We sell through-feed centreless grinders to works that finish bright steel bar, where an operator still feeds them by hand. We need a loading cell that holds a stock of bars, feeds them singly through the grinder and collects them.

1. Volume: 40 cells a year.
2. Bars are 10 to 40 mm across and 850 mm long. Rate everything that carries a bar for 30 kg a bar. A change of size must not need exchange parts on the feeders.
3. Hold at least 30 bars of 16 mm before grinding and 40 after it. Each store must bear 740 kg, since bundles are set down by crane.
4. Bars are laid on no higher than 650 mm above the floor. Loading and unloading are both done from the aisle in front.
5. Feed at up to 3.5 m/min, adjustable, with a new bar at least every 30 s. A bar must already be turning when it reaches the wheels.
6. The grinder is bought complete, at 1,100 kg. Its bar axis lies 968 mm above the floor at every size. Its regulating wheel is 255 mm across and tilted 3 degrees. Its wheels stand between 2 mm left and 148 mm right of the cell's middle, and its attachments reach 325 mm to either side.
7. Each feeder must be set by hand against the grinder, 20 mm up and down and 15 mm to either side, and stay where it is left.
8. The whole cell fits on 4.3 x 2.4 m of floor. No unit but the grinder weighs over 450 kg, for our truck.
9. A separate cabinet gives 400 V three-phase for 12 kW, 24 V DC and air at 6 bar.
10. Coolant and grinding grit reach everything. Each working place needs an emergency stop that cuts all drives. The customer supplies the fence.

---

**What 10 mm and 40 mm bars ask**

A 40 x 850 mm steel bar weighs 8.4 kg, so the 30 kg rating (294 N) covers uneven support. For a bar that rolls against a stop I take five times its weight, 1.5 kN. Each store carries 7,400 N.

Coolant and grit ask for sealed bearings, drained decks and wiped guide rods.

**Main choices**

| Choice | Taken | Alternative | Why it loses |
|---|---|---|---|
| Place of the stores | In front of the lines | At the lines' outer ends | Length becomes 3.9 + 0.98 + 0.9 = 5.8 m; 4.3 m is allowed |
| Reaching the 968 mm axis | Low table and chain elevator | Table that slopes straight to the line | Its loading edge lies above 1,000 mm; 650 mm is allowed |
| Feeding | Driven, skewed roller pairs | Vee trough with a pusher | The bar reaches the wheels without turning |
| Roller spacing | 96 mm rollers 72 mm apart, ribs interleaved | Plain rollers 100 mm apart | A 10 mm bar touches at 71 degrees and gains 7 mm a turn: 2 m/min at 280 rpm |

**Getting one bar off the table**

Table rails fall 3 degrees to the elevator. Their front edge is 584 mm high. If two rails take the whole load, each sees 3,700 N x 580 mm / 8 = 268 N m, or 18 MPa in its 15 x 78 mm section.

Four 12B-3 chains carry vee hooks every 18 links, 343 mm apart. One vee takes every size. Slotted stops on the rails let the hooks get under the first bar only.

At most two bars are on the way up. With one at the top, 95 mm from the shaft, and one on the 61 mm pitch radius, the torque is 294 x (0.095 + 0.061) = 46 N m. The brake gearmotor's clutch slips at 150 N m. That puts 82 MPa of shear in the 25 mm head shaft, counting only the 21 mm below its keyseats. The drive chain's 3.5 kN pull between bearings 114 mm apart adds 109 MPa of bending, 180 MPa together; C45 yields at about 305 MPa.

Ramps lead the bar to rests at the infeed line.

**Spinning the bar before it meets the wheel**

Rollers skewed 4 degrees feed a 16 mm bar pi x 96 x sin 4 x cos 40 = 16.1 mm a turn. The regulating wheel gives 15.8 mm at the same surface speed. The rollers' figure is 15.4 mm for 10 mm bars and 17.8 mm for 40 mm bars. Each station swivels from 0 to 5 degrees and the motor runs on an inverter, which settles the difference.

Before the rollers slip, a 30 kg bar takes 2 x 200 N x 0.5 x 0.048 m = 9.6 N m. The gearmotor gives 22 N m at 280 rpm. If one row jams, all of it passes a 4 mm pin in a 12 mm stub: 22 / 0.012 / 12.6 mm2 = 146 MPa. The motor's 40 N m peak would make that 265 MPa, so the inverter's torque limit is set to 22 N m.

A hexagonal shaft runs through all eight rollers of a row. Elastic bushes drive the rollers and let them stand skewed to it. The last infeed station is 240 mm from the wheel, and the free end of a 10 mm bar sags 0.02 mm over that length. The first outfeed station is 386 mm away, where it sags 0.16 mm.

**Loading and ejecting without tilting**

On each line six fingers on three yokes rise 40 mm and lift the bar 35 mm. The loader's fingers slope toward the rollers, the ejector's toward the rack.

A bar at the ejector's tip lies 217 mm from the cylinders: 294 x 0.217 = 64 N m. Bushes 86 mm apart take this as 742 N each way. At a friction of 0.2 the bar needs 294 + 297 = 591 N, and about 20 kg of moving steel adds 200 N. The cylinders push 75 mm behind the guide rods, so friction loads the bushes further and the total is about 1,050 N. One 32 mm cylinder gives 482 N at 6 bar. I put one under each yoke, which makes 1,440 N. A tie bar below the guide rods keeps them in step.

**Keeping each line on the grinder's axis**

A 40 mm bar rides 14.8 mm higher on the rollers than a 16 mm bar, and a 10 mm bar 4 mm lower. Setting against the grinder takes another 20 mm each way, and 25 mm of downward travel would leave a 40 mm bar only 10 mm of it. Each line therefore stands on two linked 10 kN screw jacks with 35 mm of travel downward and 25 mm upward. A line with its stands is about 460 kg, so the pair has ample reserve.

Dovetails and an M14 screw move the line 20 mm to either side. The ejector's fingers dip between the rack's rails, 22 mm from its strips. The line slides along these rails, so setting it doesn't narrow the gap. The pads and the ways under the beam are milled after welding, because weld distortion would otherwise twist the slides.

**Pieces at 40 cells a year**

No press tools pay at this volume. Only the roller parts, at 1,280 a year, justify moulds.

| Pieces | Material | Process and what it asks |
|---|---|---|
| Frames, stands, posts | S235 tube | Sawn and welded; straight or mitred cuts |
| Beams, decks, elevator plates, rails, fingers, stop plate | S235 plate | Laser-cut, beam walls also flanged; threads added later |
| Hooks | S355 | Laser-cut, pin holes reamed |
| Station troughs; cheeks | S235; 6061-T6 | Bent to a U; laser-cut, then seats milled from one face |
| Roller hubs, spindles, side screws | C45 | Turned or threaded, seats ground |
| Head and line shafts | C45 | Sawn from ground round and bright hexagon bar |
| Guide rods | C45 | Turned, hardened, ground, chromed |
| Treads, drive bushes | TPU | Moulded; ribs taper |
| Dovetails; gibs; side nuts | S235; cast iron; bronze | Milled; milled; sawn and tapped |
| Guards, chain cover, back sheets | DC01 | Laser-cut and formed |
| Wear strips, guides; stop pads | Acetal; NBR | Sawn; die-cut |

Grinder, motors, jacks, chains, sprockets, bearings, universal joints, cylinders, valves and sensors are bought.

**Cables, air and stops**

Each line and the elevator has one junction box with a 400 V and a 24 V socket. The 400 V sockets of lines, elevator and grinder are keyed differently. Most of the lines' cables run inside the beams and posts, through grommets. The line motor's lead hangs in a loop and ends in a plug, so the drive can be drawn out.

One valve feeds each line's three cylinders. Six stop buttons cut all seven motors and vent the air, through a safety relay in the cabinet. One sits under the rack's front beam, because the button on the outfeed guard is 1.2 m from the rack's front corner. Its lead runs to the outfeed line's box and hangs in a loop, so that the line can still be set.

**Building and servicing it**

1. Weld, mill and paint the frames; fit jacks, dovetails, beam and gibs.
2. Build the deck with cylinders, fingers and stations, and lower it onto the beam.
3. Thread the shafts from the outer end, slide in the drive, hang its chains and close the guard. The drive comes out the same way with the deck in place.
4. Build the elevator outward from the middle of its head shaft and shim it to the table.
5. Align the units, anchor the rear feet, connect and set the stops.

**Check against the brief**

- Volume: met; the only dedicated tools are small moulds, a cutting die and jigs.
- Sizes: met. Six stops and the heights are reset and the grinder's blade is changed; no feeder part is. That 10 and 40 mm bars are picked singly is to be tested.
- 30 kg a bar: met in the elevator's drive, the rollers' drive and the lifting force by the sums above; hooks, ramps, rests and fingers are to be load-tested.
- Stock: met, 40 bars on the table and 50 on the rack.
- 740 kg a store: met in the rails. The table's see 18 MPa. If two rack rails take it all on their 350 mm front span, each sees 92 N m at its first strip screw, 144 MPa in 15 x 16 mm; S235 of 20 mm yields at 225 MPa. The welded frames are to be load-tested.
- Loading height: met, 584 mm, or 609 mm with the table raised 25 mm. Both stores face the aisle.
- Speed: met, 4.3 m/min with 10 mm bars, the slowest.
- Interval: a bar must run 1,091 mm to clear the loader, 18.7 s at 3.5 m/min. With about 3 s for loading that is 22 s; the rolling time is to be tested.
- Turning before the wheels: met; the bar's front starts 685 mm from the wheel, 11.7 s on driven rollers at 3.5 m/min.
- Setting: met, self-locking (the threads climb 4.0 and 2.9 degrees, a friction of 0.1 holds 5.7), 20 mm to either side. Downward 40 mm bars leave 35 - 15 = 20 mm, upward 10 mm bars leave 25 - 4 = 21 mm. The bars' drop from the ramps to the rests, up to 35 mm longer when the line is lowered, is to be tested.
- Floor: met, 3.88 x 2.17 m over buttons and handwheels.
- Grinder's room: met as drawn. Beams and rollers stay 337 mm from the cell's middle, the attachments reach 325 mm; the feet, at 272 mm, clear the plinth's 265 mm.
- Unit mass: missed by a little. The infeed line comes to about 460 kg: 280 kg for beam, deck and drive and 180 kg for the stands. With its drive of about 35 kg drawn out it comes to 425 kg. This stays open until the buyer agrees to ship the two apart, or at least 10 kg comes off the beam.
- Supply: 24 V and 6 bar suit all devices; 12 kW isn't shown. Spindle, line and lift motors give 7.5 + 1.5 + 0.55 = 9.6 kW at their shafts; losses, servo and dressers have to be added before release.
- Coolant and grit: to be tested.
- Stops: met, with buttons on the elevator beside the table, on the rack's front, on both guards and twice on the grinder. All six cut all drives. Hooks and rollers run open, so the stop circuit has terminals for the fence's gate switch, and nothing starts until it is wired there.

Trade-offs I accept:

- The jacks move 1/6 mm a turn, so going from 16 to 40 mm bars takes 89 turns.
- The rack must follow its line's height, and the table a raised line, on levelling feet. The rack's frame stands 65 mm above the floor, since the 45 mm of the other frames would give its feet just 15 mm downward; they have 35 mm.
- The elevator's take-up ends at 12.5 mm, or 1.5% chain stretch.
- Bars do not follow each other end to end, so the wheels idle between them.

design.py (build123d, millimetres) builds the pieces and their assembly, and ends with product, the parts list, where each made piece names the folder of its shop programs. Its other words: bodies: what moves as one, the first standing still; joins: how the copies of a body hold; joints: a tree, each at 0 in the pose drawn; stops: copies that meet at the end of a range; couples: gears, screws, belts and cables; cables: drawn only; order: each copy with the way it comes from, and how far; show: about six seconds of the product at work; carries: the load of its use; yearly: how many are made in a year; spec: the ratings, loads, sizes and flows of such a product; drives: what moves each axis; tools: tool points with their payload. Part 1 of 5:

FILE: design.py
"""Loading cell for a through-feed centreless grinder: table, chain elevator, two roller lines and a rack.

x runs along the bar, y to the rear, z up; the origin lies on the floor under the bar, between the two lines.
Plates are drawn in XY, centred on z = 0; tubes and bars lie along x; round pieces stand along z.
"""
import math
from collections import defaultdict
from contextlib import contextmanager

from build123d import *


X, Y, Z = Vector(1, 0, 0), Vector(0, 1, 0), Vector(0, 0, 1)
STANDING = (Align.CENTER, Align.CENTER, Align.MIN)
SIDES = (-1, 1)
PITCH = {3: 0.5, 4: 0.7, 5: 0.8, 6: 1, 8: 1.25, 10: 1.5, 12: 1.75, 14: 2}  # ISO metric coarse threads
CLEAR = {3: 3.2, 5: 5.5, 6: 6.6, 8: 9, 10: 11, 12: 13.5}  # clearance holes
LEAD_IN, PRESS, ROD_PLAY, SINK_D = 0.5, 0.02, 0.04, 13.2  # chamfer, interference, running clearance, countersink for M5


def tan(degrees):
    return math.tan(math.radians(degrees))


def cos(degrees):
    return math.cos(math.radians(degrees))


def sin(degrees):
    return math.sin(math.radians(degrees))


# The work
BAR_D, BAR_L = 16, 850  # hooks, fingers and rollers take 10 to 40; the six bar stops are set, and the grinder's blade is changed, with the size
STOCK_X, INFEED_BAR_X, OUTFEED_BAR_X = 1258, 1137, -1085  # middles of the bars
TABLE_BARS, RACK_BARS, FEED_TRAVEL = 20, 11, 1280

# Welded frames
TUBE, WIDE, WALL, CAP_T = 60, 80, 3, 3
FRAME_Z = 45  # underside of all frames but the rack's
BRACKET_OUT, BRACKET_H, BRACKET_T, BRACKET_L, FOOT_OUT = 60, 80, 10, 56, 38
FOOT_D, FOOT_H, FOOT_STUD, FOOT_T = 60, 30, 80, 5
ANCHOR_OUT, ANCHOR_LUG_W = 50, 26  # the rear feet have a lug for an M10 floor anchor, which is set on site

# Collecting rack
RACK_X, RACK_W, RACK_Y, RACK_DEPTH, RACK_MIDDLE_Y = -1083, 900, -1080, 615, -730  # the ejector's fingers keep 22 from its strips
RACK_Z, RACK_WINDOW, RACK_MULLIONS = 65, 250, (-125, 170)  # its feet let it follow the line 35 down
RACK_TOP = RACK_Z + 3 * WIDE + 2 * RACK_WINDOW
STOP_PLATE = 80
RACK_STOP = Vector(RACK_X + 300, RACK_Y - TUBE / 2 + 2 * WALL, RACK_TOP - WIDE - STOP_PLATE / 2)  # emergency stop, on a plate under the front beam
RACK_RAILS = [k * 185 for k in range(-2, 3)]
RACK_RAIL_T, RACK_RAIL_L, RACK_RAIL_LOW, RACK_SLOPE = 20, 895, 13, 4
STOP_L, STOP_H, PAD_W, PAD_H, PAD_T, PAD_R = 30, 85, 40, 60, 10, 3
STRIP_W, STRIP_T, STRIP_L, STRIP_SCREWS = 30, 10, 447, (-180, 180)
STRIPS = [2 + STRIP_L / 2 + k * (STRIP_L + 1) for k in range(2)]  # two lengths on each rail, with a gap to expand

# Storage table
CELL_X = 1200  # middle of table and elevator
TABLE_W, TABLE_Y, TABLE_DEPTH, TABLE_WINDOW, SILL_L = 980, -1343, 580, 285, 400
TABLE_TOP = FRAME_Z + 2 * WIDE + TABLE_WINDOW
TABLE_BEARERS, SILLS = (-460, -242, 242, 460), (-460, 0, 460)
TABLE_RAILS = (-422, -205, -20, 20, 205, 422)
TABLE_RAIL_T, TABLE_RAIL_FRONT, TABLE_RAIL_REAR, TABLE_SLOPE = 15, -1362, -680, 3
SILL_W, SILL_HOLE, SILL_SHIM, SILL_SHIM_SLOT = 50, 14, 50, 13  # the elevator's plates clear the sills by a shim pack on each side
SILL_GAP = (TUBE - SILL_W) / 2
# Bar stops, on the table and on the rests: each is set so that the hook or the finger gets under the first bar only
BAR_STOP_T, BAR_STOP_NOSE, BAR_STOP_L, BAR_STOP_SHIFT = 10, (20, 30), 72, 12
BAR_STOP_SCREWS, STOPPED_RAILS = [(-14, -24), (-42, -24)], (-205, 205, 422)
END_GUIDE_W, END_GUIDE_L, END_GUIDE_Y, END_GUIDE_Z = 20, 250, -845, 545  # its face stands 27 from the bars' ends
END_GUIDE_FLARE, END_GUIDE_NOSE, END_GUIDE_SCREWS = 150, 2, [(40, -18), (105, -18)]

# Elevator
HEAD_Y, HEAD_Z, SHAFT_D = -620, 1000, 25
LIFT_PITCH, LIFT_TEETH, LIFT_LINKS, HOOK_STEP = 19.05, 20, 90, 18  # ISO 606 12B-3, a hook on every 18th link
LIFT_R = LIFT_PITCH / 2 / sin(180 / LIFT_TEETH)
TAIL_DROP = (LIFT_LINKS - LIFT_TEETH) / 2 * LIFT_PITCH
STRANDS = (-340, -135, 135, 340)
TOP_HOOK_LINK, LIFT_RISE = 5, 95  # the link that carries the rising bar, and how far it has to the head sprocket
SLAT = (22, 3, 76)  # across every outer link: along the chain, thickness, width
SLAT_TOP = 10
POCKET, POCKET_FLANKS = (-6, 34), (15, 30)  # the bar's centre, seen from the middle of its link; the inner and outer flank of the vee
HOOK_T, HOOK_REACH, HOOK_BACK, HOOK_L, HOOK_NOSE, SADDLE_W = 4, 41.5, 13.8, 32, 22, 80
CHAIN_PIN_D, HOOK_HOLE, PIN_SHOULDER, PIN_OUT = 5.72, 5.8, 3.5, 11  # the lengthened pins end in M5 studs
PLATE_T, PLATE_FRONT, PLATE_REAR, PLATE_TOP, PLATE_FALL = 10, -55, 285, 90, 30  # seen from the head shaft
MIDDLE_TOP = 65  # the bars pass over the two middle plates and the right one
COVER_T, COVER_W, COVER_EAR, COVER_ENDS, COVER_SCREWS, PLATE_REAR_R = 1.5, 64, (84, 24), (-620, -700), (-150, -380), 20  # over the drive chain
PLATES = (-TABLE_W / 2 - PLATE_T / 2, -TUBE / 2 - PLATE_T / 2, TUBE / 2 + PLATE_T / 2, TABLE_W / 2 + PLATE_T / 2)
SECTION_W = TABLE_W / 2 - TUBE / 2 - PLATE_T
SECTIONS = [s * (TUBE / 2 + PLATE_T + SECTION_W / 2) for s in SIDES]
SILL_BOLTS, SILL_BOLT_Z, SILL_SLEEVE_D = (-10, 230), FRAME_Z + WIDE / 2 - HEAD_Z, 16
UNIT_BOLTS, UNIT_FLANGE, UNIT_H, UNIT_WASHER = 99, 14, 36, 4  # UCFL205; its wide holes let the four units be lined up
HEAD_SHAFT_L, TAIL_AXLE_L, TAKE_UP, LUG, LUG_T, LUG_RISE = 1090, 1070, 25, 40, 15, 70
ROD_D, RAMP_RODS, LOW_ROD = 20, ((130, 25), (260, 2)), (220, -820)
CROSS_BAR, CROSS_BAR_AT = (25, 30), (-35, -85)
SHEET_T, SHEET_H, SHEET_FLANGE, SHEET_Y, SHEET_Z, SHEET_SCREWS, SHEET_SCREW_OUT = 2, 310, 36, -42.7, -257, 220, 24
GUIDE_W, GUIDE_T, GUIDE_L, GUIDE_SCREWS = 60, 10, 400, 190
GUIDE_Z = SHEET_Z + SHEET_H / 2 - GUIDE_L / 2
RAMPS, RAMP_T, RAMP_SLOPE, RAMP_START, RAMP_END, RAMP_TOP, RAMP_DEPTH = (-260, -62, 240, 405), 15, 10, 17, 405, 68, 44
LIFT_DRIVE_TEETH, LIFT_DRIVE_LINKS, LIFT_MOTOR_Y, LIFT_DRIVE_X, LIFT_MOTOR_BOLTS = 14, 82, 200, -5, 106
LIFT_MOTOR_Z = -math.sqrt(((LIFT_DRIVE_LINKS - LIFT_DRIVE_TEETH) / 2 * LIFT_PITCH) ** 2 - LIFT_MOTOR_Y ** 2)
INDEX_AT, INDEX_CABLE_AT, LIFT_BOX_AT, LIFT_CABLE_AT, LIFT_STOP_AT = (80, -300), (107, -330), (210, -330), (200, -750), (110, -140)
KEY_W, KEY_H, KEY_SEAT = 8, 7, 4  # DIN 6885 for a 25 shaft
LIFT_KEY_L, DRIVE_KEY_L, SPINDLE_KEY_L = 50, 32, 20
LOW_BAR = Vector(STOCK_X, HEAD_Y - LIFT_R - POCKET[1], HEAD_Z - (TOP_HOOK_LINK + HOOK_STEP + 0.5) * LIFT_PITCH - POCKET[0])

# Stands; x is counted outward from the grinder
STAND, STANDS, STAND_Y, STAND_WALL = 380, (530, 1530), -55, 4
COLUMN, COLUMN_L, LEG_L, STAND_TOP = 60, 345, 330, 575  # 6 of air round each column takes the welded frames' errors
LEG_SCREWS, WELD_NUT_H, GUIDE_SCREW_L = (35, 235), 8, 30  # two brass-tipped screws in each leg guide it without play
BASE_TOP = FRAME_Z + WIDE
TIE_L = STANDS[1] - STANDS[0] - STAND
BRIDGE_W, SEAT_T, PEDESTAL_L, SEAT, JACK_BOLTS = 100, 10, 125, (140, 120), (110, 76)
JACK_Y, JACK_Z = 0, BASE_TOP + 2 * SEAT_T + PEDESTAL_L  # under the centre of what the jacks carry
WORM_Y, WORM_Z, WORM_L, WORM_D, JACK_HEAD_BOLTS, JACK_LEAD = 32, 55, 210, 14, 50, 4 / 24
JACK_LINK_D, JACK_LINK_L, JACK_LINK_BORE, JACK_LINK_SEAT = 22, 880, 13, 50
HEIGHT_RANGE, SIDE_RANGE = (-35, 25), 20  # bars of 40 take 15 of the way down; the rack follows its line, and the table a raised line, on levelling feet
WHEEL_HUB_L, WHEEL_PIN_Z, WHEEL_PIN_D, WHEEL_PIN_L = 26, 10, 4, 30  # the handwheels' cross pins
WORM_PIN = WORM_L / 2 - WHEEL_HUB_L + WHEEL_PIN_Z
JACK_LINK_PINS = STANDS[1] - STANDS[0] - 2 * WORM_PIN
DOVETAIL_W, DOVETAIL_H, DOVETAIL_ANGLE, LAND, DOVETAIL_TAP = 140, 30, 60, 6, 21
SLIDE_PAD_W, SLIDE_PAD_T, DOVETAIL_SCREWS, WAY_SKIM = 110, 12, (196, 76), 2  # pads and floor are milled after welding
WAY_Z = STAND_TOP + SLIDE_PAD_T + DOVETAIL_H
GIB_W, GIB_H, GIB_L, GIB_PLAY, GIB_SCREW_X, GIB_SCREWS, GIB_HOLE = 70, 28, 360, 0.06, 98, (-152, 0, 152), 12
GIB_ROOM, PUSH_BAR, PUSH_GAP, PUSH_SCREWS, PUSH_SCREW_L, SLIDE_LOCK_Y = 3, (300, 16, 25), 7, 240, 35, -180  # one gib of each pair is set by screws
SIDE_X, SIDE_Z, NUT_Y, NUT_L, NUT_W, NUT_H, NUT_SCREWS = 1030, 593, 34, 30, 70, 38, 48
SIDE_BLOCK_Y, SIDE_BLOCK_H, SIDE_SCREW_D, SIDE_SCREW_L, SIDE_RELIEF, SIDE_COLLAR_L = 95, 36, 14, 300, 4, 11

# Beams
BEAM_IN, BEAM_L, BEAM_W, BEAM_WALL, BEAM_FLANGE, END_T = 340, 1410, 280, 5, 25, 10
BEAM_X = BEAM_IN + BEAM_L / 2
FLOOR_T, FLOOR_FRONT, FLOOR_REAR, FLOOR_L = 15, -215, 245, 1468
FLOOR_TOP = WAY_Z - WAY_SKIM + FLOOR_T
DECK_T, DECK_TOP = 12, 845
BEAM_H = DECK_TOP - DECK_T - FLOOR_TOP
DECK_SCREWS, DECK_SCREW_Y = [k * 335 for k in range(-2, 3)], 122
POST_W, POST_D, POST_WALL, POST_TOP, POST_CAP_T, POST_PITCH = 120, 100, 4, 1205, 5, 400
BEACON_BASE = 74
POSTS = [455 + k * POST_PITCH for k in range(4)]
POST_Y, POST_L, POST_RAIL_Z = (BEAM_W + POST_D) / 2, POST_TOP - POST_CAP_T - FLOOR_TOP, 940
BOX, BOX_SCREWS, BOX_Z, BOX_PORT, EARTH_X = (200, 120, 70), (176, 70), 740, 36, 85  # junction box and its earth screw
EARTH_HOLE, EARTH_W, EARTH_T, EARTH_L, EARTH_TUBE, EARTH_BORE, EARTH_CRIMP = 5.3, 8.5, 1.7, 20, 4.8, 3.1, 7  # ring terminal
LID_T, PLUG, PLUG_SCREWS, PLUG_Y = 5, (72, 34), 92, 28  # two sockets for the cabinet's cables, 400 V and 24 V
SOCKET_HOLES = [(s * PLUG_SCREWS / 2, 0) for s in SIDES]
BOX_DROP, POST_WAY, HOSE_WAY = DECK_TOP - DECK_T - BOX_Z, 20, 12
BOARD, BOARD_SCREWS, BOARD_X, BOARD_Z, BOARD_T = (60, 96), (50, 86), -50, 12, 1.6
TERMINAL_X, SENSOR_TERMINALS, SWITCH_TERMINALS = 23, (-32, -20, -8, 4), (14.5, 23.5)  # on the board
VALVE_TERMINAL, BEACON_TERMINAL, CABINET_TERMINAL = 32.5, 32.5, 7
AIR_X, AIR_SCREWS = 410, 64  # filter regulator, right of the junction box

# Roller stations
ROLLER_D, ROLLER_SPAN, ROLLER_Z, SKEW = 96, 72, 925, 4  # the skew matches the regulating wheel's tilt; see FEED_PER_DEGREE
BAR_Z = ROLLER_Z + math.sqrt(((ROLLER_D + BAR_D) / 2) ** 2 - (ROLLER_SPAN / 2) ** 2)
ROWS = [s * ROLLER_SPAN / 2 for s in SIDES]
PAIR_PITCH, PAIR_GAP = 365, 124
PAIRS = [450 + k * PAIR_PITCH for k in range(4)]
STATIONS = [x + s * PAIR_GAP / 2 for x in PAIRS for s in SIDES]
TREAD_W, TREAD_ROOT, RIB_W, RIBS = 38, 36, 8, (-15, 5)  # the ribs of a pair of rollers interleave
BEARING = (25, 37, 7)  # 6805-2RS
JOURNAL_D, SEAT_D, BEARING_FLOAT = BEARING[0] + 0.01, BEARING[1] + 0.01, 0.2  # k5 for the turning ring; H7 and end play for the standing one
HUB_D, HUB_BORE, HEX = 28, 22, 12
DRIVE_BUSH_HEX, HEX_LAND, DRIVE_BUSH_FLANGE, DRIVE_BUSH_MOUTH = 19, 10, (21.5, 2.5), 17  # an elastic bush in each hub takes up to 5 degrees of skew
TROUGH_W, TROUGH_L, TROUGH_H, TROUGH_T, TROUGH_R = 84, 204, 94, 5, 6
SHIM_T, SHIM_L = 1, 180  # sets each station's height
CHEEK_T, CHEEK_H, CHEEK_SCREW_Z, SADDLE, SADDLE_Z, SKEW_HOLE, PIVOT_HOLE = 20, 101, 45, 26, 79, 12, 8.2
CHEEK_X, CHEEK_L, CHEEK_Z = (TROUGH_W - CHEEK_T) / 2, TROUGH_L - 2 * TROUGH_T, DECK_TOP + SHIM_T + TROUGH_T
SEAT_X = CHEEK_X - CHEEK_T / 2  # inner faces of the bearings
DOWEL_D, DOWEL_L, THICK_WASHER = 8, 16, 3
CHEEK_PINS, CHEEK_PIN_L = [(s * 80, 20) for s in SIDES], 80  # keep the two cheeks' seats in line

# Loader and ejector
LIFTERS = [x + PAIR_PITCH / 2 for x in PAIRS[:-1]]
STROKE, RAISED = 40, 5
CYLINDER, CYLINDER_L, CYLINDER_BOLTS, CYLINDER_NOSE, CYLINDER_PORT = 47, 84, 32.5, 7, 8.2  # ISO 21287, bore 32
SWITCH, SWITCH_DROPS = (4, 5.2, 24), (22, 22 + STROKE)  # reed switches for up and down, in the middle cylinder's slots
WIPER, DRAIN = (35, 7, 10), (72, 12)  # wipers close the deck round the guide rods; slots drain it round the piston rods
HOSE_Y, HOSE_ZS = CYLINDER / 2 + 18, [DECK_TOP - DECK_T - z for z in (CYLINDER_PORT, CYLINDER_L - CYLINDER_PORT)]
YOKE_W, YOKE_T, YOKE_Z, YOKE_ENDS, YOKE_SCREWS = 51, 20, 856, (-95, 45), (-70, 0)
FINGER_T, FINGER_TIP, FINGER_HEEL, FINGER_SLOT, EJECT_SLOPE = 15, -225, 55, 22, 20
FINGER_KNEE, FINGER_CHIN, CRADLE_L, CRADLE_Z = -150, 846, 20, 864  # the cradle at the tip takes the ground bar
NOTCH_Y, NOTCH_TOP = 17, 6  # clear of a running bar of 40
WAITING = Vector(STOCK_X, -170, 1000)  # the next bar, on its rests
LOADER_PEAK = WAITING.Y - 6  # between the first bar's centre and the second bar
LOAD_SLOPE = math.degrees(math.atan2(WAITING.Z - BAR_Z, -WAITING.Y))
TOE, BUFFER_WALL, BUFFER_H, BUFFER_R = 10, 3, 22, 2
TOE_Y = FINGER_TIP - BUFFER_WALL - TOE / 2
GUIDE_ROD_D, GUIDE_ROD_L, GUIDE_ROD_Y, BUSH_D, BUSH_FLANGE = 20, 170, -75, 26, 32
GUIDE_BLOCK, GUIDE_BLOCK_L, GUIDE_BLOCK_SCREWS, CHROME = 50, 100, 34, 0.02  # the rods' hard chrome adds to their radius
TIE_BAR_W, TIE_BAR_T, ROD_SPACER_D, ROD_SPACER_L = 30, 20, 16, YOKE_Z - (DECK_TOP - DECK_T + CYLINDER_NOSE + RAISED)
RESTS, REST_T, REST_W, REST_ENDS, REST_SLOPE, REST_DROP = (890, 1250, 1650), 12, 60, (-80, 22), 4, 1
REST_SENSOR_DROP = 20  # a sensor looks up at the waiting bar
SENSOR_D, SENSOR_L, SENSOR_Y, SENSOR_WALL_Y, SENSOR_CABLE_Y = 18, 64, 20, 58, 107
MOUNT_W, MOUNT_T, MOUNT_FOOT, MOUNT_H, MOUNT_SCREWS = 36, 5, 40, 140, (20, 31)
SENSOR_NUT, SENSOR_NUT_T = SENSOR_WALL_Y + MOUNT_T - SENSOR_Y, 4  # behind the face
VALVE_X, VALVE_Y, VALVE, VALVE_SCREWS, VALVE_PORTS, HOSE_HOLE_Y = 1702, -40, (80, 150, 20), 130, (54, 70), 96

# Line drives, under the yellow guards
GUARD_IN, GUARD_D, GUARD_W, GUARD_H, GUARD_Z, GUARD_T, GUARD_SCREWS, GUARD_RELIEF = 1810, 100, 260, 458, 774, 2, 340, 4.5
GUARD_PLAY = 1  # over the drive plate's height, for paint and bends
DRIVE_PLATE_T, DRIVE_SPACERS, DRIVE_SPACER_D = 10, [(y, z) for y in (-100, 100) for z in (670, 810)], 20
DRIVE_PITCH, DRIVE_TEETH, DRIVE_LINKS = 12.7, 15, 44  # ISO 606 08B-1; the clips of the two connecting links face away from each other
DRIVE_SPAN = (DRIVE_LINKS - DRIVE_TEETH) / 2 * DRIVE_PITCH
MOTOR_Z = ROLLER_Z - math.sqrt(DRIVE_SPAN ** 2 - (ROLLER_SPAN / 2) ** 2)
MOTOR_PCD, MOTOR_SPIGOT, MOTOR_SHAFT_L, MOTOR_NOTCH, MOTOR_BOX_NOTCH = 110, 70, 50, 172, (118, 94)  # the drive draws out through the beam's end
MOTOR_PLATE, MOTOR_PLATE_SCREWS, MOTOR_SHIFT, MOTOR_WAY, MOTOR_SPACER_L = 150, 124, 8, 138, 22  # it slides to tension the chains
MOTOR_X, MOTOR_PLUG = GUARD_IN + DRIVE_PLATE_T + MOTOR_SPACER_L, (96, 255)
BLOCK, BLOCK_SCREWS, BLOCK_SEAT = (130, 64, 33), 44, 30
BLOCK_BEARING, BLOCK_SHOULDER_D = (25, 42, 9), 38  # 6905-2RS, for the overhung chains; the shoulders bear on its outer ring only
BLOCK_SEAT_D, BLOCK_SLEEVE_L = BLOCK_BEARING[1] + 0.01, BLOCK_SEAT - 2 * BLOCK_BEARING[2]  # H7
CARDAN_D, CARDAN_L, CARDAN_SEAT, CARDAN_PIN, CARDAN_PIN_L = 25, 86, 22, 10, 24  # a double universal joint between each spindle and its shaft
STUB_D, STUB_L = 12, 22
SPINDLE_NECK, SPINDLE_L, SPINDLE_RING, SMALL_SPROCKET_L, SMALL_SPROCKET_T = 12, 72, 14, 28, 7.2
SPINDLE_X = GUARD_IN + DRIVE_PLATE_T - SPINDLE_NECK - STUB_L
CARDAN_X = SPINDLE_X + 2 * CARDAN_PIN - CARDAN_L
LINE_SHAFT_L, LINE_SHAFT_TIP = 1390, 1.5
STOP_Z, STOP_HOLE, STOP_CABLE, STATION_HOLES, STATION_FOOT = 600, 22.5, (95, 735), [(s * 25, s * 25) for s in SIDES], 12  # emergency stop

# Grinder
WHEEL_D, WHEEL_W, WHEEL_X, WHEEL_Z, WHEEL_Y = 400, 150, 73, 960, -207.9
REGULATOR_D, REGULATOR_Y, REGULATOR_TILT, FEED_LEAD, FEED_Z = 255, 135.6, 3, 3.5, 720
# Both heads slide, so that the bar keeps its line. New wheels close to 9.5 on the blade; the rest of the way inward follows their wear
WHEEL_RANGE, FEED_RANGE, WHEEL_FEED_AT = (-14, 40), (-20, 46), (170, 600)
BLADE_Y, REGULATOR_WAYS, WHEEL_WAYS, HANGER_X = (-6, 2), (-110, 200), (-150, 200), (0, 90)
BED_X, BED_Y, BED_TOP, PLINTH_H, BED_WALL = (-265, 250), (-390, 620), 680, 137, 20
TANK_X, TANK_FRONT, TANK_TOP = (-40, 245), -720, 700
MAIN_MOTOR_Z, PULLEY_X, PULLEY_D, MOTOR_PULLEY_D = 330, -220, 110, 115
BED_SOCKET_Z, BED_WAYS, CONTROL_SOCKET_X = 520, [(-108, -30), (-220, 420)], -120  # sockets and cable ways
BED_STOPS = [((BED_X[1], -335, 600), X), ((-170, BED_Y[1], 600), Y)]  # emergency stops beside the work and beside the handwheels
HOOD_X, HOOD_FRONT, BELT_GUARD_X, DRESS_RANGE, ROOF_Z, CLAMP_FACE = (-35, 180), -432, (-262, -185), 85, 1105, -545
FRONT_DIAMOND_AT, FRONT_DIAMOND_D, REAR_DIAMOND_AT, REAR_DIAMOND_D, REAR_WAY_UP = (66, 1018), 12, (-60, 54), 16, 217
FRONT_DIAMOND_RANGE, REAR_DIAMOND_RANGE = (-10, WHEEL_RANGE[1]), (-10, 24)  # lifted off, and fed after the worn wheel


# ---------------------------------------------------------------- Features that many pieces share

def drill(points, d, depth, way=-Z):
    """Holes from the points along way, in the part that is being built."""
    with Locations(*[Location(Plane(p, z_dir=way)) for p in points]):
        Cylinder(d / 2, depth, align=STANDING, mode=Mode.SUBTRACT)


def tap(points, m, depth, way=-Z):
    """Blind threads, with the core hole three pitches deeper."""
    drill(points, m, depth, way)
    drill(points, m - PITCH[m], depth + 3 * PITCH[m], way)


def holes(points, d):
    """Round holes in the sketch that is being built."""
    with Locations(*points):
        Circle(d / 2, mode=Mode.SUBTRACT)


def outline(*points):
    """A polygon as it is given, either way round."""
    area = sum(a[0] * b[1] - b[0] * a[1] for a, b in zip(points, points[1:] + points[:1]))
    Polygon(*(points if area > 0 else points[::-1]), align=None)


def block(xs, ys, zs, mode=Mode.ADD):
    with Locations((sum(xs) / 2, sum(ys) / 2, sum(zs) / 2)):
        Box(xs[1] - xs[0], ys[1] - ys[0], zs[1] - zs[0], mode=mode)


def rod(start, end, d, mode=Mode.ADD):
    way = Vector(end) - Vector(start)
    with Locations(Location(Plane(start, z_dir=way))):
        Cylinder(d / 2, way.length, align=STANDING, mode=mode)


def corners(w, h, x=0, y=0):
    return [(x + a * w / 2, y + b * h / 2) for a in SIDES for b in SIDES]


def tube(w, h, wall, length):
    """Rectangular hollow section, w along y and h along z."""
    with BuildPart() as part:
        with BuildSketch(Plane.YZ):
            RectangleRounded(w, h, 2 * wall)
            RectangleRounded(w - 2 * wall, h - 2 * wall, wall, mode=Mode.SUBTRACT)
        extrude(amount=length / 2, both=True)
    return part.part


def cap(w, h, wall, t, hole=0):
    with BuildPart() as part:
        with BuildSketch():
            RectangleRounded(w, h, 2 * wall)
            if hole:
                holes([(0, 0)], hole)
        extrude(amount=t / 2, both=True)
    return part.part


def turned(*profile):
    """A round piece from its half section (r, z)."""
    with BuildPart() as part:
        with BuildSketch(Plane.XZ):
            outline(*profile)
        revolve(axis=Axis.Z)
    return part.part


def sleeve(bore, d, length):
    return turned((bore / 2, 0), (d / 2, 0), (d / 2, length), (bore / 2, length))


def channel(width, height, t, r, length):
    """Sheet bent to a U: its back lies on z = 0, its legs stand at both ends of y."""
    with BuildPart() as part:
        with BuildSketch(Plane.YZ):
            with Locations((0, height)):
                RectangleRounded(width, 2 * height, r + t)
                RectangleRounded(width - 2 * t, 2 * (height - t), r, mode=Mode.SUBTRACT)
            with Locations((0, 2 * height)):
                Rectangle(2 * width, 2 * height, mode=Mode.SUBTRACT)
        extrude(amount=length / 2, both=True)
    return part.part


def angle(back, leg, t, r, length):
    """Sheet bent to an L: its back lies on z = 0 toward +y, its leg stands at y = 0."""
    with BuildPart() as part:
        with BuildSketch(Plane.YZ):
            RectangleRounded(2 * back, 2 * leg, r + t, align=Align.MIN)
            with Locations((t, t)):
                RectangleRounded(2 * back, 2 * leg, r, align=Align.MIN, mode=Mode.SUBTRACT)
            Rectangle(back, leg, align=Align.MIN, mode=Mode.INTERSECT)
        extrude(amount=length / 2, both=True)
    return part.part


def keyseat(at, length):
    """A DIN 6885 seat in the top of a shaft that lies along x."""
    with BuildPart(mode=Mode.PRIVATE) as seat:
        with BuildSketch(Plane.XY.offset(SHAFT_D / 2 - KEY_SEAT)):
            with Locations((at, 0)):
                SlotOverall(length, KEY_W)
        extrude(amount=KEY_H)
    return seat.part


# ---------------------------------------------------------------- Rack and table

def make_foot_bracket():
    with BuildPart() as bracket:
        with BuildSketch(Plane.YZ):
            Rectangle(BRACKET_OUT, BRACKET_T, align=Align.MIN)
            Rectangle(BRACKET_T, BRACKET_H, align=Align.MIN)
        extrude(amount=BRACKET_L / 2, both=True)
        drill([(0, FOOT_OUT, BRACKET_T)], 12, BRACKET_T)  # M12 for the foot
    return bracket.part


def make_rack_post():
    return tube(TUBE, TUBE, WALL, RACK_TOP - RACK_Z - CAP_T)


def make_rack_cap():
    return cap(TUBE, TUBE, WALL, CAP_T)


def make_rack_beam():
    return tube(TUBE, WIDE, WALL, RACK_W - 2 * TUBE)


def make_rack_side():
    return tube(TUBE, WIDE, WALL, RACK_DEPTH - TUBE)


def make_rack_mullion():
    return tube(TUBE, TUBE, WALL, RACK_WINDOW)


def strip_screw_places():
    return [Vector(STOP_L / 2, RACK_RAIL_LOW) + Vector(cos(RACK_SLOPE), sin(RACK_SLOPE)) * (middle + s) for middle in STRIPS for s in STRIP_SCREWS]


def make_rack_rail():
    """A wedge with the bar stop at its low end. The origin lies over the front beam."""
    half, far = STOP_L / 2, STOP_L / 2 + RACK_RAIL_L
    with BuildPart() as rail:
        with BuildSketch():
            outline((-half, 0), (far, 0), (far, RACK_RAIL_LOW + RACK_RAIL_L * tan(RACK_SLOPE)), (half, RACK_RAIL_LOW), (half, STOP_H), (-half, STOP_H))
        extrude(amount=RACK_RAIL_T / 2, both=True)
        tap(strip_screw_places(), 5, 12, Vector(sin(RACK_SLOPE), -cos(RACK_SLOPE)))
    return rail.part


def countersunk(points, t):
    """Holes for ISO 10642 M5 screws, their heads 1 mm under the face at z = t / 2."""
    drill([(x, y, t / 2) for x, y in points], CLEAR[5], t)
    depth = (SINK_D - CLEAR[5]) / 2
    with Locations(*[(x, y, t / 2 - depth) for x, y in points]):
        Cone(CLEAR[5] / 2, SINK_D / 2, depth, align=STANDING, mode=Mode.SUBTRACT)


def make_rack_strip():
    with BuildPart() as strip:
        Box(STRIP_L, STRIP_W, STRIP_T)
        countersunk([(x, 0) for x in STRIP_SCREWS], STRIP_T)
    return strip.part


def make_stop_pad():
    with BuildPart() as pad:
        with BuildSketch():
            RectangleRounded(PAD_W, PAD_H, PAD_R)
        extrude(amount=PAD_T / 2, both=True)
    return pad.part


def make_stop_plate():
    """Welded under the rack's front beam; carries the emergency stop."""
    with BuildPart() as plate:
        with BuildSketch():
            Rectangle(STOP_PLATE, STOP_PLATE)
            holes([(0, 0)], POST_WAY)
            holes(STATION_HOLES, 5)
        extrude(amount=PLATE_T / 2, both=True)
    return plate.part


def make_table_post():
    return tube(TUBE, WIDE, WALL, TABLE_TOP - FRAME_Z - CAP_T)


def make_table_cap():
    return cap(WIDE, TUBE, WALL, CAP_T)


def make_table_beam():
    return tube(TUBE, WIDE, WALL, TABLE_W - 2 * WIDE)


def make_table_side():
    return tube(TUBE, WIDE, WALL, TABLE_DEPTH - TUBE)


def make_table_mullion():
    return tube(TUBE, TUBE, WALL, TABLE_WINDOW)


def sill_bolt_places():
    """Along the sill, from its middle."""
    return [HEAD_Y + y - (TABLE_Y + TABLE_DEPTH + TUBE / 2 + SILL_L / 2) for y in SILL_BOLTS]


def make_sill():
    with BuildPart() as sill:
        add(tube(SILL_W, WIDE, WALL, SILL_L))
        drill([(x, SILL_W / 2, 0) for x in sill_bolt_places()], SILL_SLEEVE_D + 0.2, SILL_W, -Y)
    return sill.part


def make_sill_sleeve():
    """Keeps the bolts from crushing the sill."""
    return sleeve(CLEAR[10], SILL_SLEEVE_D, SILL_W)


def table_rail_top(y):
    return LOW_BAR.Z - BAR_D / 2 / cos(TABLE_SLOPE) + (LOW_BAR.Y - y) * tan(TABLE_SLOPE)


def end_guide_screw_places():
    return [(END_GUIDE_Y - TABLE_Y + y, END_GUIDE_Z - TABLE_TOP + z) for y, z in END_GUIDE_SCREWS]


TABLE_STOP = (LOW_BAR.Y + BAR_D / 2, table_rail_top(LOW_BAR.Y + BAR_D / 2))


def table_stop_screw_places():
    return [(TABLE_STOP[0] - TABLE_Y + y, TABLE_STOP[1] - TABLE_TOP + z) for y, z in BAR_STOP_SCREWS]


def make_table_rail(guide=False):
    """Slopes down to the elevator; the origin lies over the front beam."""
    front, rear = TABLE_RAIL_FRONT - TABLE_Y, TABLE_RAIL_REAR - TABLE_Y
    with BuildPart() as rail:
        with BuildSketch() as side:
            outline((front, 0), (rear, 0), (rear, table_rail_top(TABLE_RAIL_REAR) - TABLE_TOP), (front, table_rail_top(TABLE_RAIL_FRONT) - TABLE_TOP))
            chamfer(side.vertices().sort_by(Axis.Y)[-1], 25)
            holes(end_guide_screw_places() if guide else table_stop_screw_places(), 8)
        extrude(amount=TABLE_RAIL_T / 2, both=True)
    return rail.part


def make_guide_rail():
    return make_table_rail(guide=True)


def make_end_guide():
    """Its flare turns back a bar that strays to the left; to the right nothing stands in a bar's way. Its back lies on z = 0."""
    half = END_GUIDE_L / 2
    with BuildPart() as guide:
        with BuildSketch(Plane.XZ):
            outline((-half, 0), (half, 0), (half, END_GUIDE_W), (END_GUIDE_FLARE - half, END_GUIDE_W), (-half, END_GUIDE_NOSE))
        extrude(amount=WIDE / 2, both=True)
        drill([(x, y, END_GUIDE_W) for x, y in END_GUIDE_SCREWS], CLEAR[8], END_GUIDE_W)
    return guide.part


def make_bar_stop():
    """Clamped to the side of a rail or rest. The origin is the foot of its nose, level with the bar's track."""
    (deep, high), (first, y), (second, _) = BAR_STOP_NOSE, *BAR_STOP_SCREWS
    with BuildPart() as stop:
        with BuildSketch() as side:
            outline((-BAR_STOP_L, 2 * y + 6), (deep, 2 * y + 6), (deep, high - 6), (0, high), (0, -6), (-BAR_STOP_L, -6))
            fillet(side.vertices().sort_by_distance((0, -6, 0))[0], 3)
            with Locations(((first + second) / 2, y)):
                SlotCenterToCenter(first - second + 2 * BAR_STOP_SHIFT, CLEAR[8], mode=Mode.SUBTRACT)
        extrude(amount=BAR_STOP_T / 2, both=True)
    return stop.part


# ---------------------------------------------------------------- Elevator; its plates have their origin on the head shaft

def sheet_screw_places():
    return [(SHEET_Y + SHEET_SCREW_OUT, SHEET_Z + s * SHEET_SCREWS / 2) for s in SIDES]


def station_screw_places():
    return [(LIFT_STOP_AT[0] + y, LIFT_STOP_AT[1] + z) for y, z in STATION_HOLES]


def lift_box_screw_places():
    return corners(*BOX_SCREWS[::-1], *LIFT_BOX_AT) + [(LIFT_BOX_AT[0], LIFT_BOX_AT[1] + EARTH_X)]


LOW_TOP = [MIDDLE_TOP - y * tan(RAMP_SLOPE) for y in (PLATE_FRONT, PLATE_REAR)]


def elevator_plate(motor=False, box=False):
    """The left plate rises beside the bars' ends; the bars pass over the others, also when they lie too far to the right."""
    front, rear = LOW_TOP if motor or box else (PLATE_TOP, PLATE_TOP - PLATE_FALL)
    with BuildPart() as plate:
        with BuildSketch() as side:
            outline((PLATE_FRONT, FRAME_Z - HEAD_Z), (PLATE_REAR, FRAME_Z - HEAD_Z), (PLATE_REAR, rear), (PLATE_FRONT, front))
            fillet(side.vertices().sort_by(Axis.Y)[-1], -PLATE_FRONT)
            fillet(side.vertices().group_by(Axis.X)[-1].sort_by(Axis.Y)[-1], PLATE_REAR_R)
            holes([(0, 0)], SHAFT_D + 15)
            holes([(0, s * UNIT_BOLTS / 2) for s in SIDES], 10)  # M10 for the bearing unit
            holes([*RAMP_RODS, LOW_ROD, CROSS_BAR_AT], CLEAR[10])
            holes([(y, SILL_BOLT_Z) for y in SILL_BOLTS], SILL_HOLE)
            holes(sheet_screw_places(), 6)
            with Locations((0, -TAIL_DROP)):
                SlotCenterToCenter(TAKE_UP, SHAFT_D + 0.3, rotation=90, mode=Mode.SUBTRACT)
            if motor:  # slots tension the drive chain
                with Locations((LIFT_MOTOR_Y, LIFT_MOTOR_Z)):
                    SlotCenterToCenter(14, 50, rotation=90, mode=Mode.SUBTRACT)
                    with Locations(*corners(LIFT_MOTOR_BOLTS, LIFT_MOTOR_BOLTS)):
                        SlotCenterToCenter(14, CLEAR[10], rotation=90, mode=Mode.SUBTRACT)
                holes([INDEX_AT], SENSOR_D)  # M18 x 1
                holes([LIFT_CABLE_AT, INDEX_CABLE_AT], POST_WAY)
            if box:
                holes([LIFT_BOX_AT], BOX_PORT)
                holes(lift_box_screw_places(), 5)
                holes([LIFT_STOP_AT], POST_WAY)
                holes(station_screw_places(), 5)
        extrude(amount=PLATE_T / 2, both=True)
        for y, way in ((PLATE_FRONT, X), (PLATE_REAR, -X)) if motor else ():
            tap([(y, z, 0) for z in COVER_SCREWS], 5, 12, way)  # for the chain cover
    return plate.part


def make_left_plate():
    return elevator_plate()


def make_middle_plate():
    return elevator_plate(motor=True)


def make_right_plate():
    return elevator_plate(box=True)


def make_chain_cover():
    """Closes the slot between the middle plates at the front, top and rear; its ears are screwed to their edges."""
    with BuildPart() as cover:
        for t, mode in ((COVER_T, Mode.ADD), (0, Mode.SUBTRACT)):
            front, rear, low = PLATE_FRONT - t, PLATE_REAR + t, min(COVER_ENDS)
            with BuildSketch() as side:
                outline((front, low), (rear, low), *[(y, MIDDLE_TOP + t / cos(RAMP_SLOPE) - y * tan(RAMP_SLOPE)) for y in (rear, front)])
                fillet(side.vertices().sort_by(Axis.Y)[-1], t - PLATE_FRONT)
                fillet(side.vertices().group_by(Axis.X)[-1].sort_by(Axis.Y)[-1], t + PLATE_REAR_R)
            extrude(amount=COVER_W / 2, both=True, mode=mode)
        block((2 * PLATE_FRONT, 0), (min(COVER_ENDS), COVER_ENDS[0]), (-COVER_W, COVER_W), Mode.SUBTRACT)
        for y in (PLATE_FRONT - COVER_T, PLATE_REAR):
            with Locations(*[(y + COVER_T / 2, z) for z in COVER_SCREWS]):
                Box(COVER_T, COVER_EAR[1], COVER_EAR[0])
            drill([(y, z, x) for z in COVER_SCREWS for x in PLATES[1:3]], CLEAR[5], COVER_T, X)
    return cover.part


def make_take_up_lug():
    with BuildPart() as lug:
        with BuildSketch():
            Rectangle(LUG, LUG)
            holes([(0, 0)], 10)
        extrude(amount=LUG_T / 2, both=True)
    return lug.part


def hub_way(strand):
    """The hubs of a section's two sprockets point at each other."""
    return 1 if strand < min(SECTIONS, key=lambda x: abs(x - strand)) else -1


def head_keys():
    """Middle and length of each key on the head shaft."""
    return [(x + 10 * hub_way(x), LIFT_KEY_L) for x in STRANDS] + [(LIFT_DRIVE_X + 12, DRIVE_KEY_L)]


def make_head_shaft():
    with BuildPart() as shaft:
        Cylinder(SHAFT_D / 2, HEAD_SHAFT_L, rotation=(0, 90, 0))
        for x, length in head_keys():
            add(keyseat(x, length), mode=Mode.SUBTRACT)
    return shaft.part


def make_tail_axle():
    with BuildPart() as axle:
        Cylinder(SHAFT_D / 2, TAIL_AXLE_L, rotation=(0, 90, 0))
    return axle.part


def make_cross_rod():
    with BuildPart() as bar:
        Cylinder(ROD_D / 2, SECTION_W, rotation=(0, 90, 0))
        for s in SIDES:
            tap([(s * SECTION_W / 2, 0, 0)], 10, 24, -s * X)
    return bar.part


def make_cross_bar():
    with BuildPart() as bar:
        Box(SECTION_W, *CROSS_BAR)
        for s in SIDES:
            tap([(s * SECTION_W / 2, 0, 0)], 10, 24, -s * X)
    return bar.part


def make_back_sheet():
    """Drawn for the right-hand section; turned upside down it serves on the left."""
    with BuildPart() as sheet:
        add(channel(SECTION_W, SHEET_FLANGE, SHEET_T, SHEET_T, SHEET_H))
        drill([(s * GUIDE_SCREWS / 2, y - SECTIONS[1], SHEET_T) for s in SIDES for y in STRANDS[2:]], CLEAR[5], SHEET_T)
        drill([(s * SHEET_SCREWS / 2, SECTION_W / 2, SHEET_SCREW_OUT) for s in SIDES], CLEAR[6], SECTION_W, -Y)
    return sheet.part


def guide_screw_places():
    return [(SHEET_Z + s * GUIDE_SCREWS / 2 - GUIDE_Z, 0) for s in SIDES]


def make_chain_guide():
    """Keeps the rising chain and its loaded hooks from tipping."""
    with BuildPart() as guide:
        Box(GUIDE_L, GUIDE_W, GUIDE_T)
        countersunk(guide_screw_places(), GUIDE_T)
    return guide.part


def ramp_screw_place():
    y, _ = RAMP_RODS[0]
    return Vector(y, RAMP_TOP - (y - RAMP_START) * tan(RAMP_SLOPE) - RAMP_DEPTH - 6)


def make_ramp():
    """Its nose lies under the bar's path over the head sprockets."""
    low = RAMP_TOP - (RAMP_END - RAMP_START) * tan(RAMP_SLOPE)
    with BuildPart() as ramp:
        with BuildSketch():
            knee = RAMP_RODS[0][0] - 30
            outline((RAMP_START, RAMP_TOP), (RAMP_END, low), (RAMP_END, low - RAMP_DEPTH / 2), (RAMP_RODS[1][0] + 20, RAMP_RODS[1][1] - 28),
                    (RAMP_RODS[0][0] + 20, ramp_screw_place().Y), (knee, ramp_screw_place().Y), (RAMP_START, RAMP_TOP - 18))
            holes(RAMP_RODS, ROD_D + 0.3)
        extrude(amount=RAMP_T / 2, both=True)
        drill([ramp_screw_place()], 6, RAMP_RODS[0][1] - ramp_screw_place().Y, Y)  # M6 set screw
    return ramp.part


def make_hook():
    """Two nuts hold it on lengthened chain pins. Its vee takes one bar of any size; the table's stops keep the second beyond its tip. x points back along the chain."""
    half, (inner, outer) = HOOK_L / 2, POCKET_FLANKS

    def flank(slope, y):
        return POCKET[0] + BAR_D / 2 / cos(slope) + (y - POCKET[1]) * tan(slope), y
    root = POCKET[1] + BAR_D / 2 * (1 / cos(outer) - 1 / cos(inner)) / (tan(inner) + tan(outer))
    with BuildPart() as hook:
        with BuildSketch():
            outline((-half, -8), (half, -8), (half, 20), (6, HOOK_REACH), flank(-outer, HOOK_REACH), flank(inner, root), flank(inner, HOOK_BACK),
                    (-HOOK_NOSE, HOOK_BACK), (-HOOK_NOSE, 4))
            holes([(s * LIFT_PITCH / 2, 0) for s in SIDES], HOOK_HOLE)
        extrude(amount=HOOK_T / 2, both=True)
    return hook.part


# ---------------------------------------------------------------- Stands

def ring_tube(h):
    """One side of a square frame, mitred at both ends."""
    with BuildPart() as side:
        add(tube(WIDE, h, STAND_WALL, STAND))
        for s in SIDES:
            split(bisect_by=Plane((s * STAND / 2, -WIDE / 2, 0), z_dir=(-s, -1, 0)), keep=Keep.TOP)
    return side.part


def make_base_tube():
    return ring_tube(WIDE)


def make_crown_tube():
    return ring_tube(TUBE)


def make_column():
    return tube(COLUMN, COLUMN, STAND_WALL, COLUMN_L)


def make_leg():
    with BuildPart() as leg:
        add(tube(WIDE, WIDE, STAND_WALL, LEG_L))
        drill([(z - LEG_L / 2, WIDE / 2, 0) for z in LEG_SCREWS], CLEAR[10], STAND_WALL, -Y)
    return leg.part


def make_stand_tie():
    return tube(TUBE, TUBE, WALL, TIE_L)


def make_jack_bridge():
    with BuildPart() as bridge:
        with BuildSketch():
            Rectangle(STAND - 30, BRIDGE_W)
            holes([(0, 0)], 12)  # drains the pedestal
        extrude(amount=SEAT_T / 2, both=True)
    return bridge.part


def make_pedestal():
    return tube(WIDE, WIDE, STAND_WALL, PEDESTAL_L)


def make_jack_seat():
    with BuildPart() as seat:
        with BuildSketch():
            RectangleRounded(*SEAT, 8)
            holes([(0, 0)], 40)
            holes(corners(*JACK_BOLTS), 8)
        extrude(amount=SEAT_T / 2, both=True)
    return seat.part


def make_jack_link():
    with BuildPart() as link:
        Cylinder(JACK_LINK_D / 2, JACK_LINK_L, rotation=(0, 90, 0))
        drill([(-JACK_LINK_L / 2, 0, 0)], JACK_LINK_BORE, JACK_LINK_L, X)
        for s in SIDES:
            drill([(s * JACK_LINK_L / 2, 0, 0)], WORM_D, JACK_LINK_SEAT, -s * X)
        drill([(s * JACK_LINK_PINS / 2, JACK_LINK_D / 2, 0) for s in SIDES], WHEEL_PIN_D - PRESS, JACK_LINK_D, -Y)
    return link.part


DOVETAIL_FOOT = DOVETAIL_W / 2 - (DOVETAIL_H - LAND) / tan(DOVETAIL_ANGLE)
GIB_TOP = DOVETAIL_W / 2 + LAND / tan(DOVETAIL_ANGLE) + GIB_PLAY
GIB_LIP = GIB_TOP - (GIB_H - LAND) / tan(DOVETAIL_ANGLE)
GIB_OUT = GIB_LIP + GIB_W


def dovetail_screw_places():
    """Four of its own, and the two of the jack's head."""
    return corners(*DOVETAIL_SCREWS) + [(JACK_Y - STAND_Y, s * JACK_HEAD_BOLTS / 2) for s in SIDES]


def make_slide_pad():
    """Welded to the crown; both pads of a line are then milled to one plane."""
    with BuildPart() as pad:
        Box(STAND, SLIDE_PAD_W, SLIDE_PAD_T, align=STANDING)
        drill([(x, y, SLIDE_PAD_T) for x, y in dovetail_screw_places()], CLEAR[8], SLIDE_PAD_T)
    return pad.part


def make_dovetail():
    """The narrow face lies on z = 0. Its screws are drawn up from below once the beam's gibs have set it parallel to its partner."""
    half = DOVETAIL_W / 2
    with BuildPart() as slide:
        with BuildSketch(Plane.YZ):
            outline((-DOVETAIL_FOOT, 0), (DOVETAIL_FOOT, 0), (half, DOVETAIL_H - LAND), (half, DOVETAIL_H), (-half, DOVETAIL_H), (-half, DOVETAIL_H - LAND))
        extrude(amount=STAND / 2, both=True)
        tap([(x, y, 0) for x, y in dovetail_screw_places()], 8, DOVETAIL_TAP, Z)
    return slide.part


def make_gib():
    """Hangs under the beam; its wide holes let it be set. y is counted from the dovetail's middle, z from the beam's way."""
    with BuildPart() as gib:
        with BuildSketch(Plane.YZ):
            outline((GIB_TOP, 0), (GIB_OUT, 0), (GIB_OUT, -GIB_H), (GIB_LIP, -GIB_H), (GIB_LIP, LAND - GIB_H))
        extrude(amount=GIB_L / 2, both=True)
        drill([(x, GIB_SCREW_X, 0) for x in GIB_SCREWS], GIB_HOLE, GIB_H)
    return gib.part


def make_push_bar():
    """Welded under the floor; its two screws take up the gib's play and wear."""
    with BuildPart() as bar:
        Box(*PUSH_BAR)
        drill([(s * PUSH_SCREWS / 2, PUSH_BAR[1] / 2, 0) for s in SIDES], 8, PUSH_BAR[1], -Y)
    return bar.part


def make_side_block():
    with BuildPart() as bearing:
        with BuildSketch():
            Rectangle(TUBE, SIDE_BLOCK_H)
            holes([(0, 0)], SIDE_SCREW_D)
        extrude(amount=NUT_L / 2, both=True)
    return bearing.part


def make_side_nut():
    """y = 0 is the screw's axis; the top lies against the beam."""
    top = FLOOR_TOP - FLOOR_T - SIDE_Z
    with BuildPart() as nut:
        block((-NUT_W / 2, NUT_W / 2), (top - NUT_H, top), (-NUT_L / 2, NUT_L / 2))
        drill([(0, 0, NUT_L / 2)], SIDE_SCREW_D, NUT_L)  # M14
        tap([(s * NUT_SCREWS / 2, top, 0) for s in SIDES], 8, 18, -Y)
    return nut.part


SIDE_THREAD_L = NUT_L + 2 * SIDE_RANGE  # the nut runs from the end washer to the collar
SIDE_CREST = SIDE_SCREW_D - 0.1  # M14-6g


def make_side_screw():
    r, root, journal, relief = SIDE_CREST / 2, SIDE_SCREW_D / 2 - 1.5, (SIDE_SCREW_D - ROD_PLAY) / 2, SIDE_THREAD_L - SIDE_RELIEF
    with BuildPart() as screw:
        add(turned((0, 0), (root, 0), (r, r - root), (r, relief), (root, relief), (root, SIDE_THREAD_L), (journal, SIDE_THREAD_L),
                   (journal, SIDE_SCREW_L - LEAD_IN), (journal - LEAD_IN, SIDE_SCREW_L), (0, SIDE_SCREW_L)))
        tap([(0, 0, 0)], 6, 14, Z)
        drill([(SIDE_SCREW_D / 2, 0, SIDE_SCREW_L - WHEEL_HUB_L + WHEEL_PIN_Z)], WHEEL_PIN_D - PRESS, SIDE_SCREW_D, -X)
    return screw.part


# ---------------------------------------------------------------- Beams; floor and deck have their origin in the beam's middle

def gib_screw_places():
    return [(x - BEAM_X + s * GIB_SCREW_X, y) for x in STANDS for s in SIDES for y in GIB_SCREWS]


def nut_screw_places():
    return [(SIDE_X - BEAM_X + s * NUT_SCREWS / 2, NUT_Y) for s in SIDES]


def slide_lock_places():
    return [(x - BEAM_X, SLIDE_LOCK_Y) for x in STANDS]


def way_spans():
    """The outer gib of each stand lies against its way's shoulder; the inner one has room to be set."""
    return [sorted((x - BEAM_X + k * GIB_OUT, x - BEAM_X - k * (GIB_OUT + GIB_ROOM))) for x, k in zip(STANDS, SIDES)]

def beam_floor(hand):
    """Two ways are milled across its underside once the beam is welded."""
    with BuildPart() as floor:
        with BuildSketch():
            with Locations((-BEAM_L / 2, FLOOR_FRONT)):
                RectangleRounded(FLOOR_L, FLOOR_REAR - FLOOR_FRONT, 5, align=Align.MIN)
            with Locations(*[(SIDE_X - BEAM_X + s * 200, 0) for s in SIDES]):
                RectangleRounded(260, 220, 20, mode=Mode.SUBTRACT)  # hand holes and drains
            holes([(x - BEAM_X, POST_Y) for x in POSTS], 60)
            holes(gib_screw_places() + slide_lock_places(), 10)
            holes(nut_screw_places(), CLEAR[8])
        extrude(amount=FLOOR_T / 2, both=True)
        for xs in way_spans():
            block(xs, (FLOOR_FRONT, FLOOR_REAR), (-FLOOR_T / 2, WAY_SKIM - FLOOR_T / 2), Mode.SUBTRACT)
        if hand < 0:
            mirror(about=Plane.YZ, mode=Mode.REPLACE)
    return floor.part


def make_beam_floor():
    return beam_floor(1)


def make_outfeed_floor():
    return beam_floor(-1)


def wall_screw_places():
    return corners(*BOX_SCREWS, 0, BOX_DROP) + [(-EARTH_X, BOX_DROP)] + [(s * AIR_SCREWS / 2 - AIR_X, BOX_DROP) for s in SIDES]


def beam_wall(box):
    """The wall lies on z = 0; y runs down from its top edge, where the flange for the deck stands."""
    with BuildPart() as wall:
        add(angle(BEAM_H, BEAM_FLANGE, BEAM_WALL, BEAM_WALL, BEAM_L))
        drill([(x, 0, BEAM_W / 2 - DECK_SCREW_Y) for x in DECK_SCREWS], 5, BEAM_WALL, Y)
        drill([(0, BOX_DROP, BEAM_WALL)], BOX_PORT if box else HOSE_WAY, BEAM_WALL)  # cable way
        if box:
            drill([(-AIR_X, BOX_DROP, BEAM_WALL)], HOSE_WAY, BEAM_WALL)
            drill([(x, y, BEAM_WALL) for x, y in wall_screw_places()], 5, BEAM_WALL)
    return wall.part


def make_front_wall():
    return beam_wall(box=False)


def make_rear_wall():
    return beam_wall(box=True)


def beam_end(drive):
    w, h, inset = BEAM_W / 2 - BEAM_WALL, BEAM_H, BEAM_FLANGE - BEAM_WALL + 0.5
    with BuildPart() as end:
        with BuildSketch():
            outline((-w, 0), (w, 0), (w, h - 11), (w - 6, h - BEAM_WALL - 0.5), (w - inset, h - BEAM_WALL - 0.5), (w - inset, h),
                    (inset - w, h), (inset - w, h - BEAM_WALL - 0.5), (6 - w, h - BEAM_WALL - 0.5), (-w, h - 11))
            if drive:  # the gearmotor and its terminal box pass through this notch
                with Locations((0, MOTOR_Z - FLOOR_TOP + h / 2)):
                    SlotCenterToCenter(h, MOTOR_NOTCH, rotation=90, mode=Mode.SUBTRACT)
                with Locations((MOTOR_BOX_NOTCH[0] / 2, MOTOR_Z - FLOOR_TOP)):
                    RectangleRounded(*MOTOR_BOX_NOTCH, 5, mode=Mode.SUBTRACT)
                holes([(y, z - FLOOR_TOP) for y, z in DRIVE_SPACERS], 8)
        extrude(amount=END_T / 2, both=True)
    return end.part


def make_inner_end():
    return beam_end(drive=False)


def make_outer_end():
    return beam_end(drive=True)


def make_post():
    with BuildPart() as post:
        add(tube(POST_D, POST_W, POST_WALL, POST_L))
        drill([(BOX_Z - FLOOR_TOP - POST_L / 2, 0, POST_W / 2)], POST_WAY, POST_W)  # cable way
    return post.part


def make_post_rail():
    return tube(POST_D, POST_D, WALL, POST_PITCH - POST_W)


def make_post_cap():
    return cap(POST_W, POST_D, POST_WALL, POST_CAP_T)


def make_beacon_cap():
    return cap(POST_W, POST_D, POST_WALL, POST_CAP_T, hole=SENSOR_D)  # M18 x 1


def rest_top(y):
    return -BAR_D / 2 / cos(REST_SLOPE) - REST_DROP - y * tan(REST_SLOPE)


REST_STOP = (BAR_D / 2, rest_top(BAR_D / 2))
REST_MOUNT_DROP = REST_SENSOR_DROP + SENSOR_WALL_Y - SENSOR_Y


def rest_stop_screw_places():
    return [(REST_STOP[0] + y, REST_STOP[1] + z) for y, z in BAR_STOP_SCREWS]


def rest_mount_screw_places():
    return [(s * MOUNT_SCREWS[0] / 2, -REST_MOUNT_DROP - MOUNT_SCREWS[1]) for s in SIDES]


def make_bar_rest():
    """Welded to the infeed beam's front wall and floor; the next bar waits on it, against its stop. The origin is that bar's centre."""
    wall, (front, back) = -BEAM_W / 2 - WAITING.Y, REST_ENDS
    weld, floor = DECK_TOP - DECK_T - 12 - WAITING.Z, FLOOR_TOP - WAITING.Z
    with BuildPart() as rest:
        with BuildSketch():
            outline((front, rest_top(front)), (back, rest_top(back)), (back, weld + 20), (wall, weld), (wall, floor), (wall - REST_W, floor), (wall - REST_W, -70), (front, -30))
            holes(rest_stop_screw_places(), 8)
            holes(rest_mount_screw_places(), 5)
        extrude(amount=REST_T / 2, both=True)
    return rest.part


def mount_screw_places():
    return [(s * MOUNT_SCREWS[0] / 2, SENSOR_WALL_Y + MOUNT_SCREWS[1]) for s in SIDES]


def lifter_screw_places(x):
    """Cylinder and guide block both hang under the deck."""
    return corners(CYLINDER_BOLTS, CYLINDER_BOLTS, x) + corners(GUIDE_BLOCK_SCREWS, GUIDE_BLOCK_SCREWS, x, GUIDE_ROD_Y)


def deck_holes():
    stations, lifters, valve = [x - BEAM_X for x in STATIONS], [x - BEAM_X for x in LIFTERS], VALVE_X - BEAM_X
    return {"edge screws": [(x, s * DECK_SCREW_Y) for x in DECK_SCREWS for s in SIDES],
            "dowels": [(x, 0) for x in stations],
            "clamp screws": [(x + s * CHEEK_X, 0) for x in stations for s in SIDES],
            "piston rods": [(x, 0) for x in lifters],
            "lifter screws": [p for x in lifters for p in lifter_screw_places(x)],
            "bushes": [(x, GUIDE_ROD_Y) for x in lifters],
            "small screws": [(x + a, y) for x in lifters for a, y in mount_screw_places()] + [(valve, VALVE_Y + s * VALVE_SCREWS / 2) for s in SIDES],
            "sensor cables": [(x, SENSOR_CABLE_Y) for x in lifters],
            "hoses": [(valve, HOSE_HOLE_Y)]}


def make_deck():
    sizes = {"edge screws": CLEAR[5], "dowels": DOWEL_D - PRESS, "clamp screws": 6, "piston rods": 20, "lifter screws": CLEAR[6], "bushes": WIPER[0],
             "small screws": 5, "sensor cables": HOSE_WAY, "hoses": BOX_PORT}
    with BuildPart() as deck:
        with BuildSketch():
            Rectangle(BEAM_L, BEAM_W)
            for name, points in deck_holes().items():
                holes(points, sizes[name])
            with Locations(*deck_holes()["piston rods"]):
                SlotOverall(*DRAIN, rotation=90, mode=Mode.SUBTRACT)
        extrude(amount=DECK_T / 2, both=True)
    return deck.part
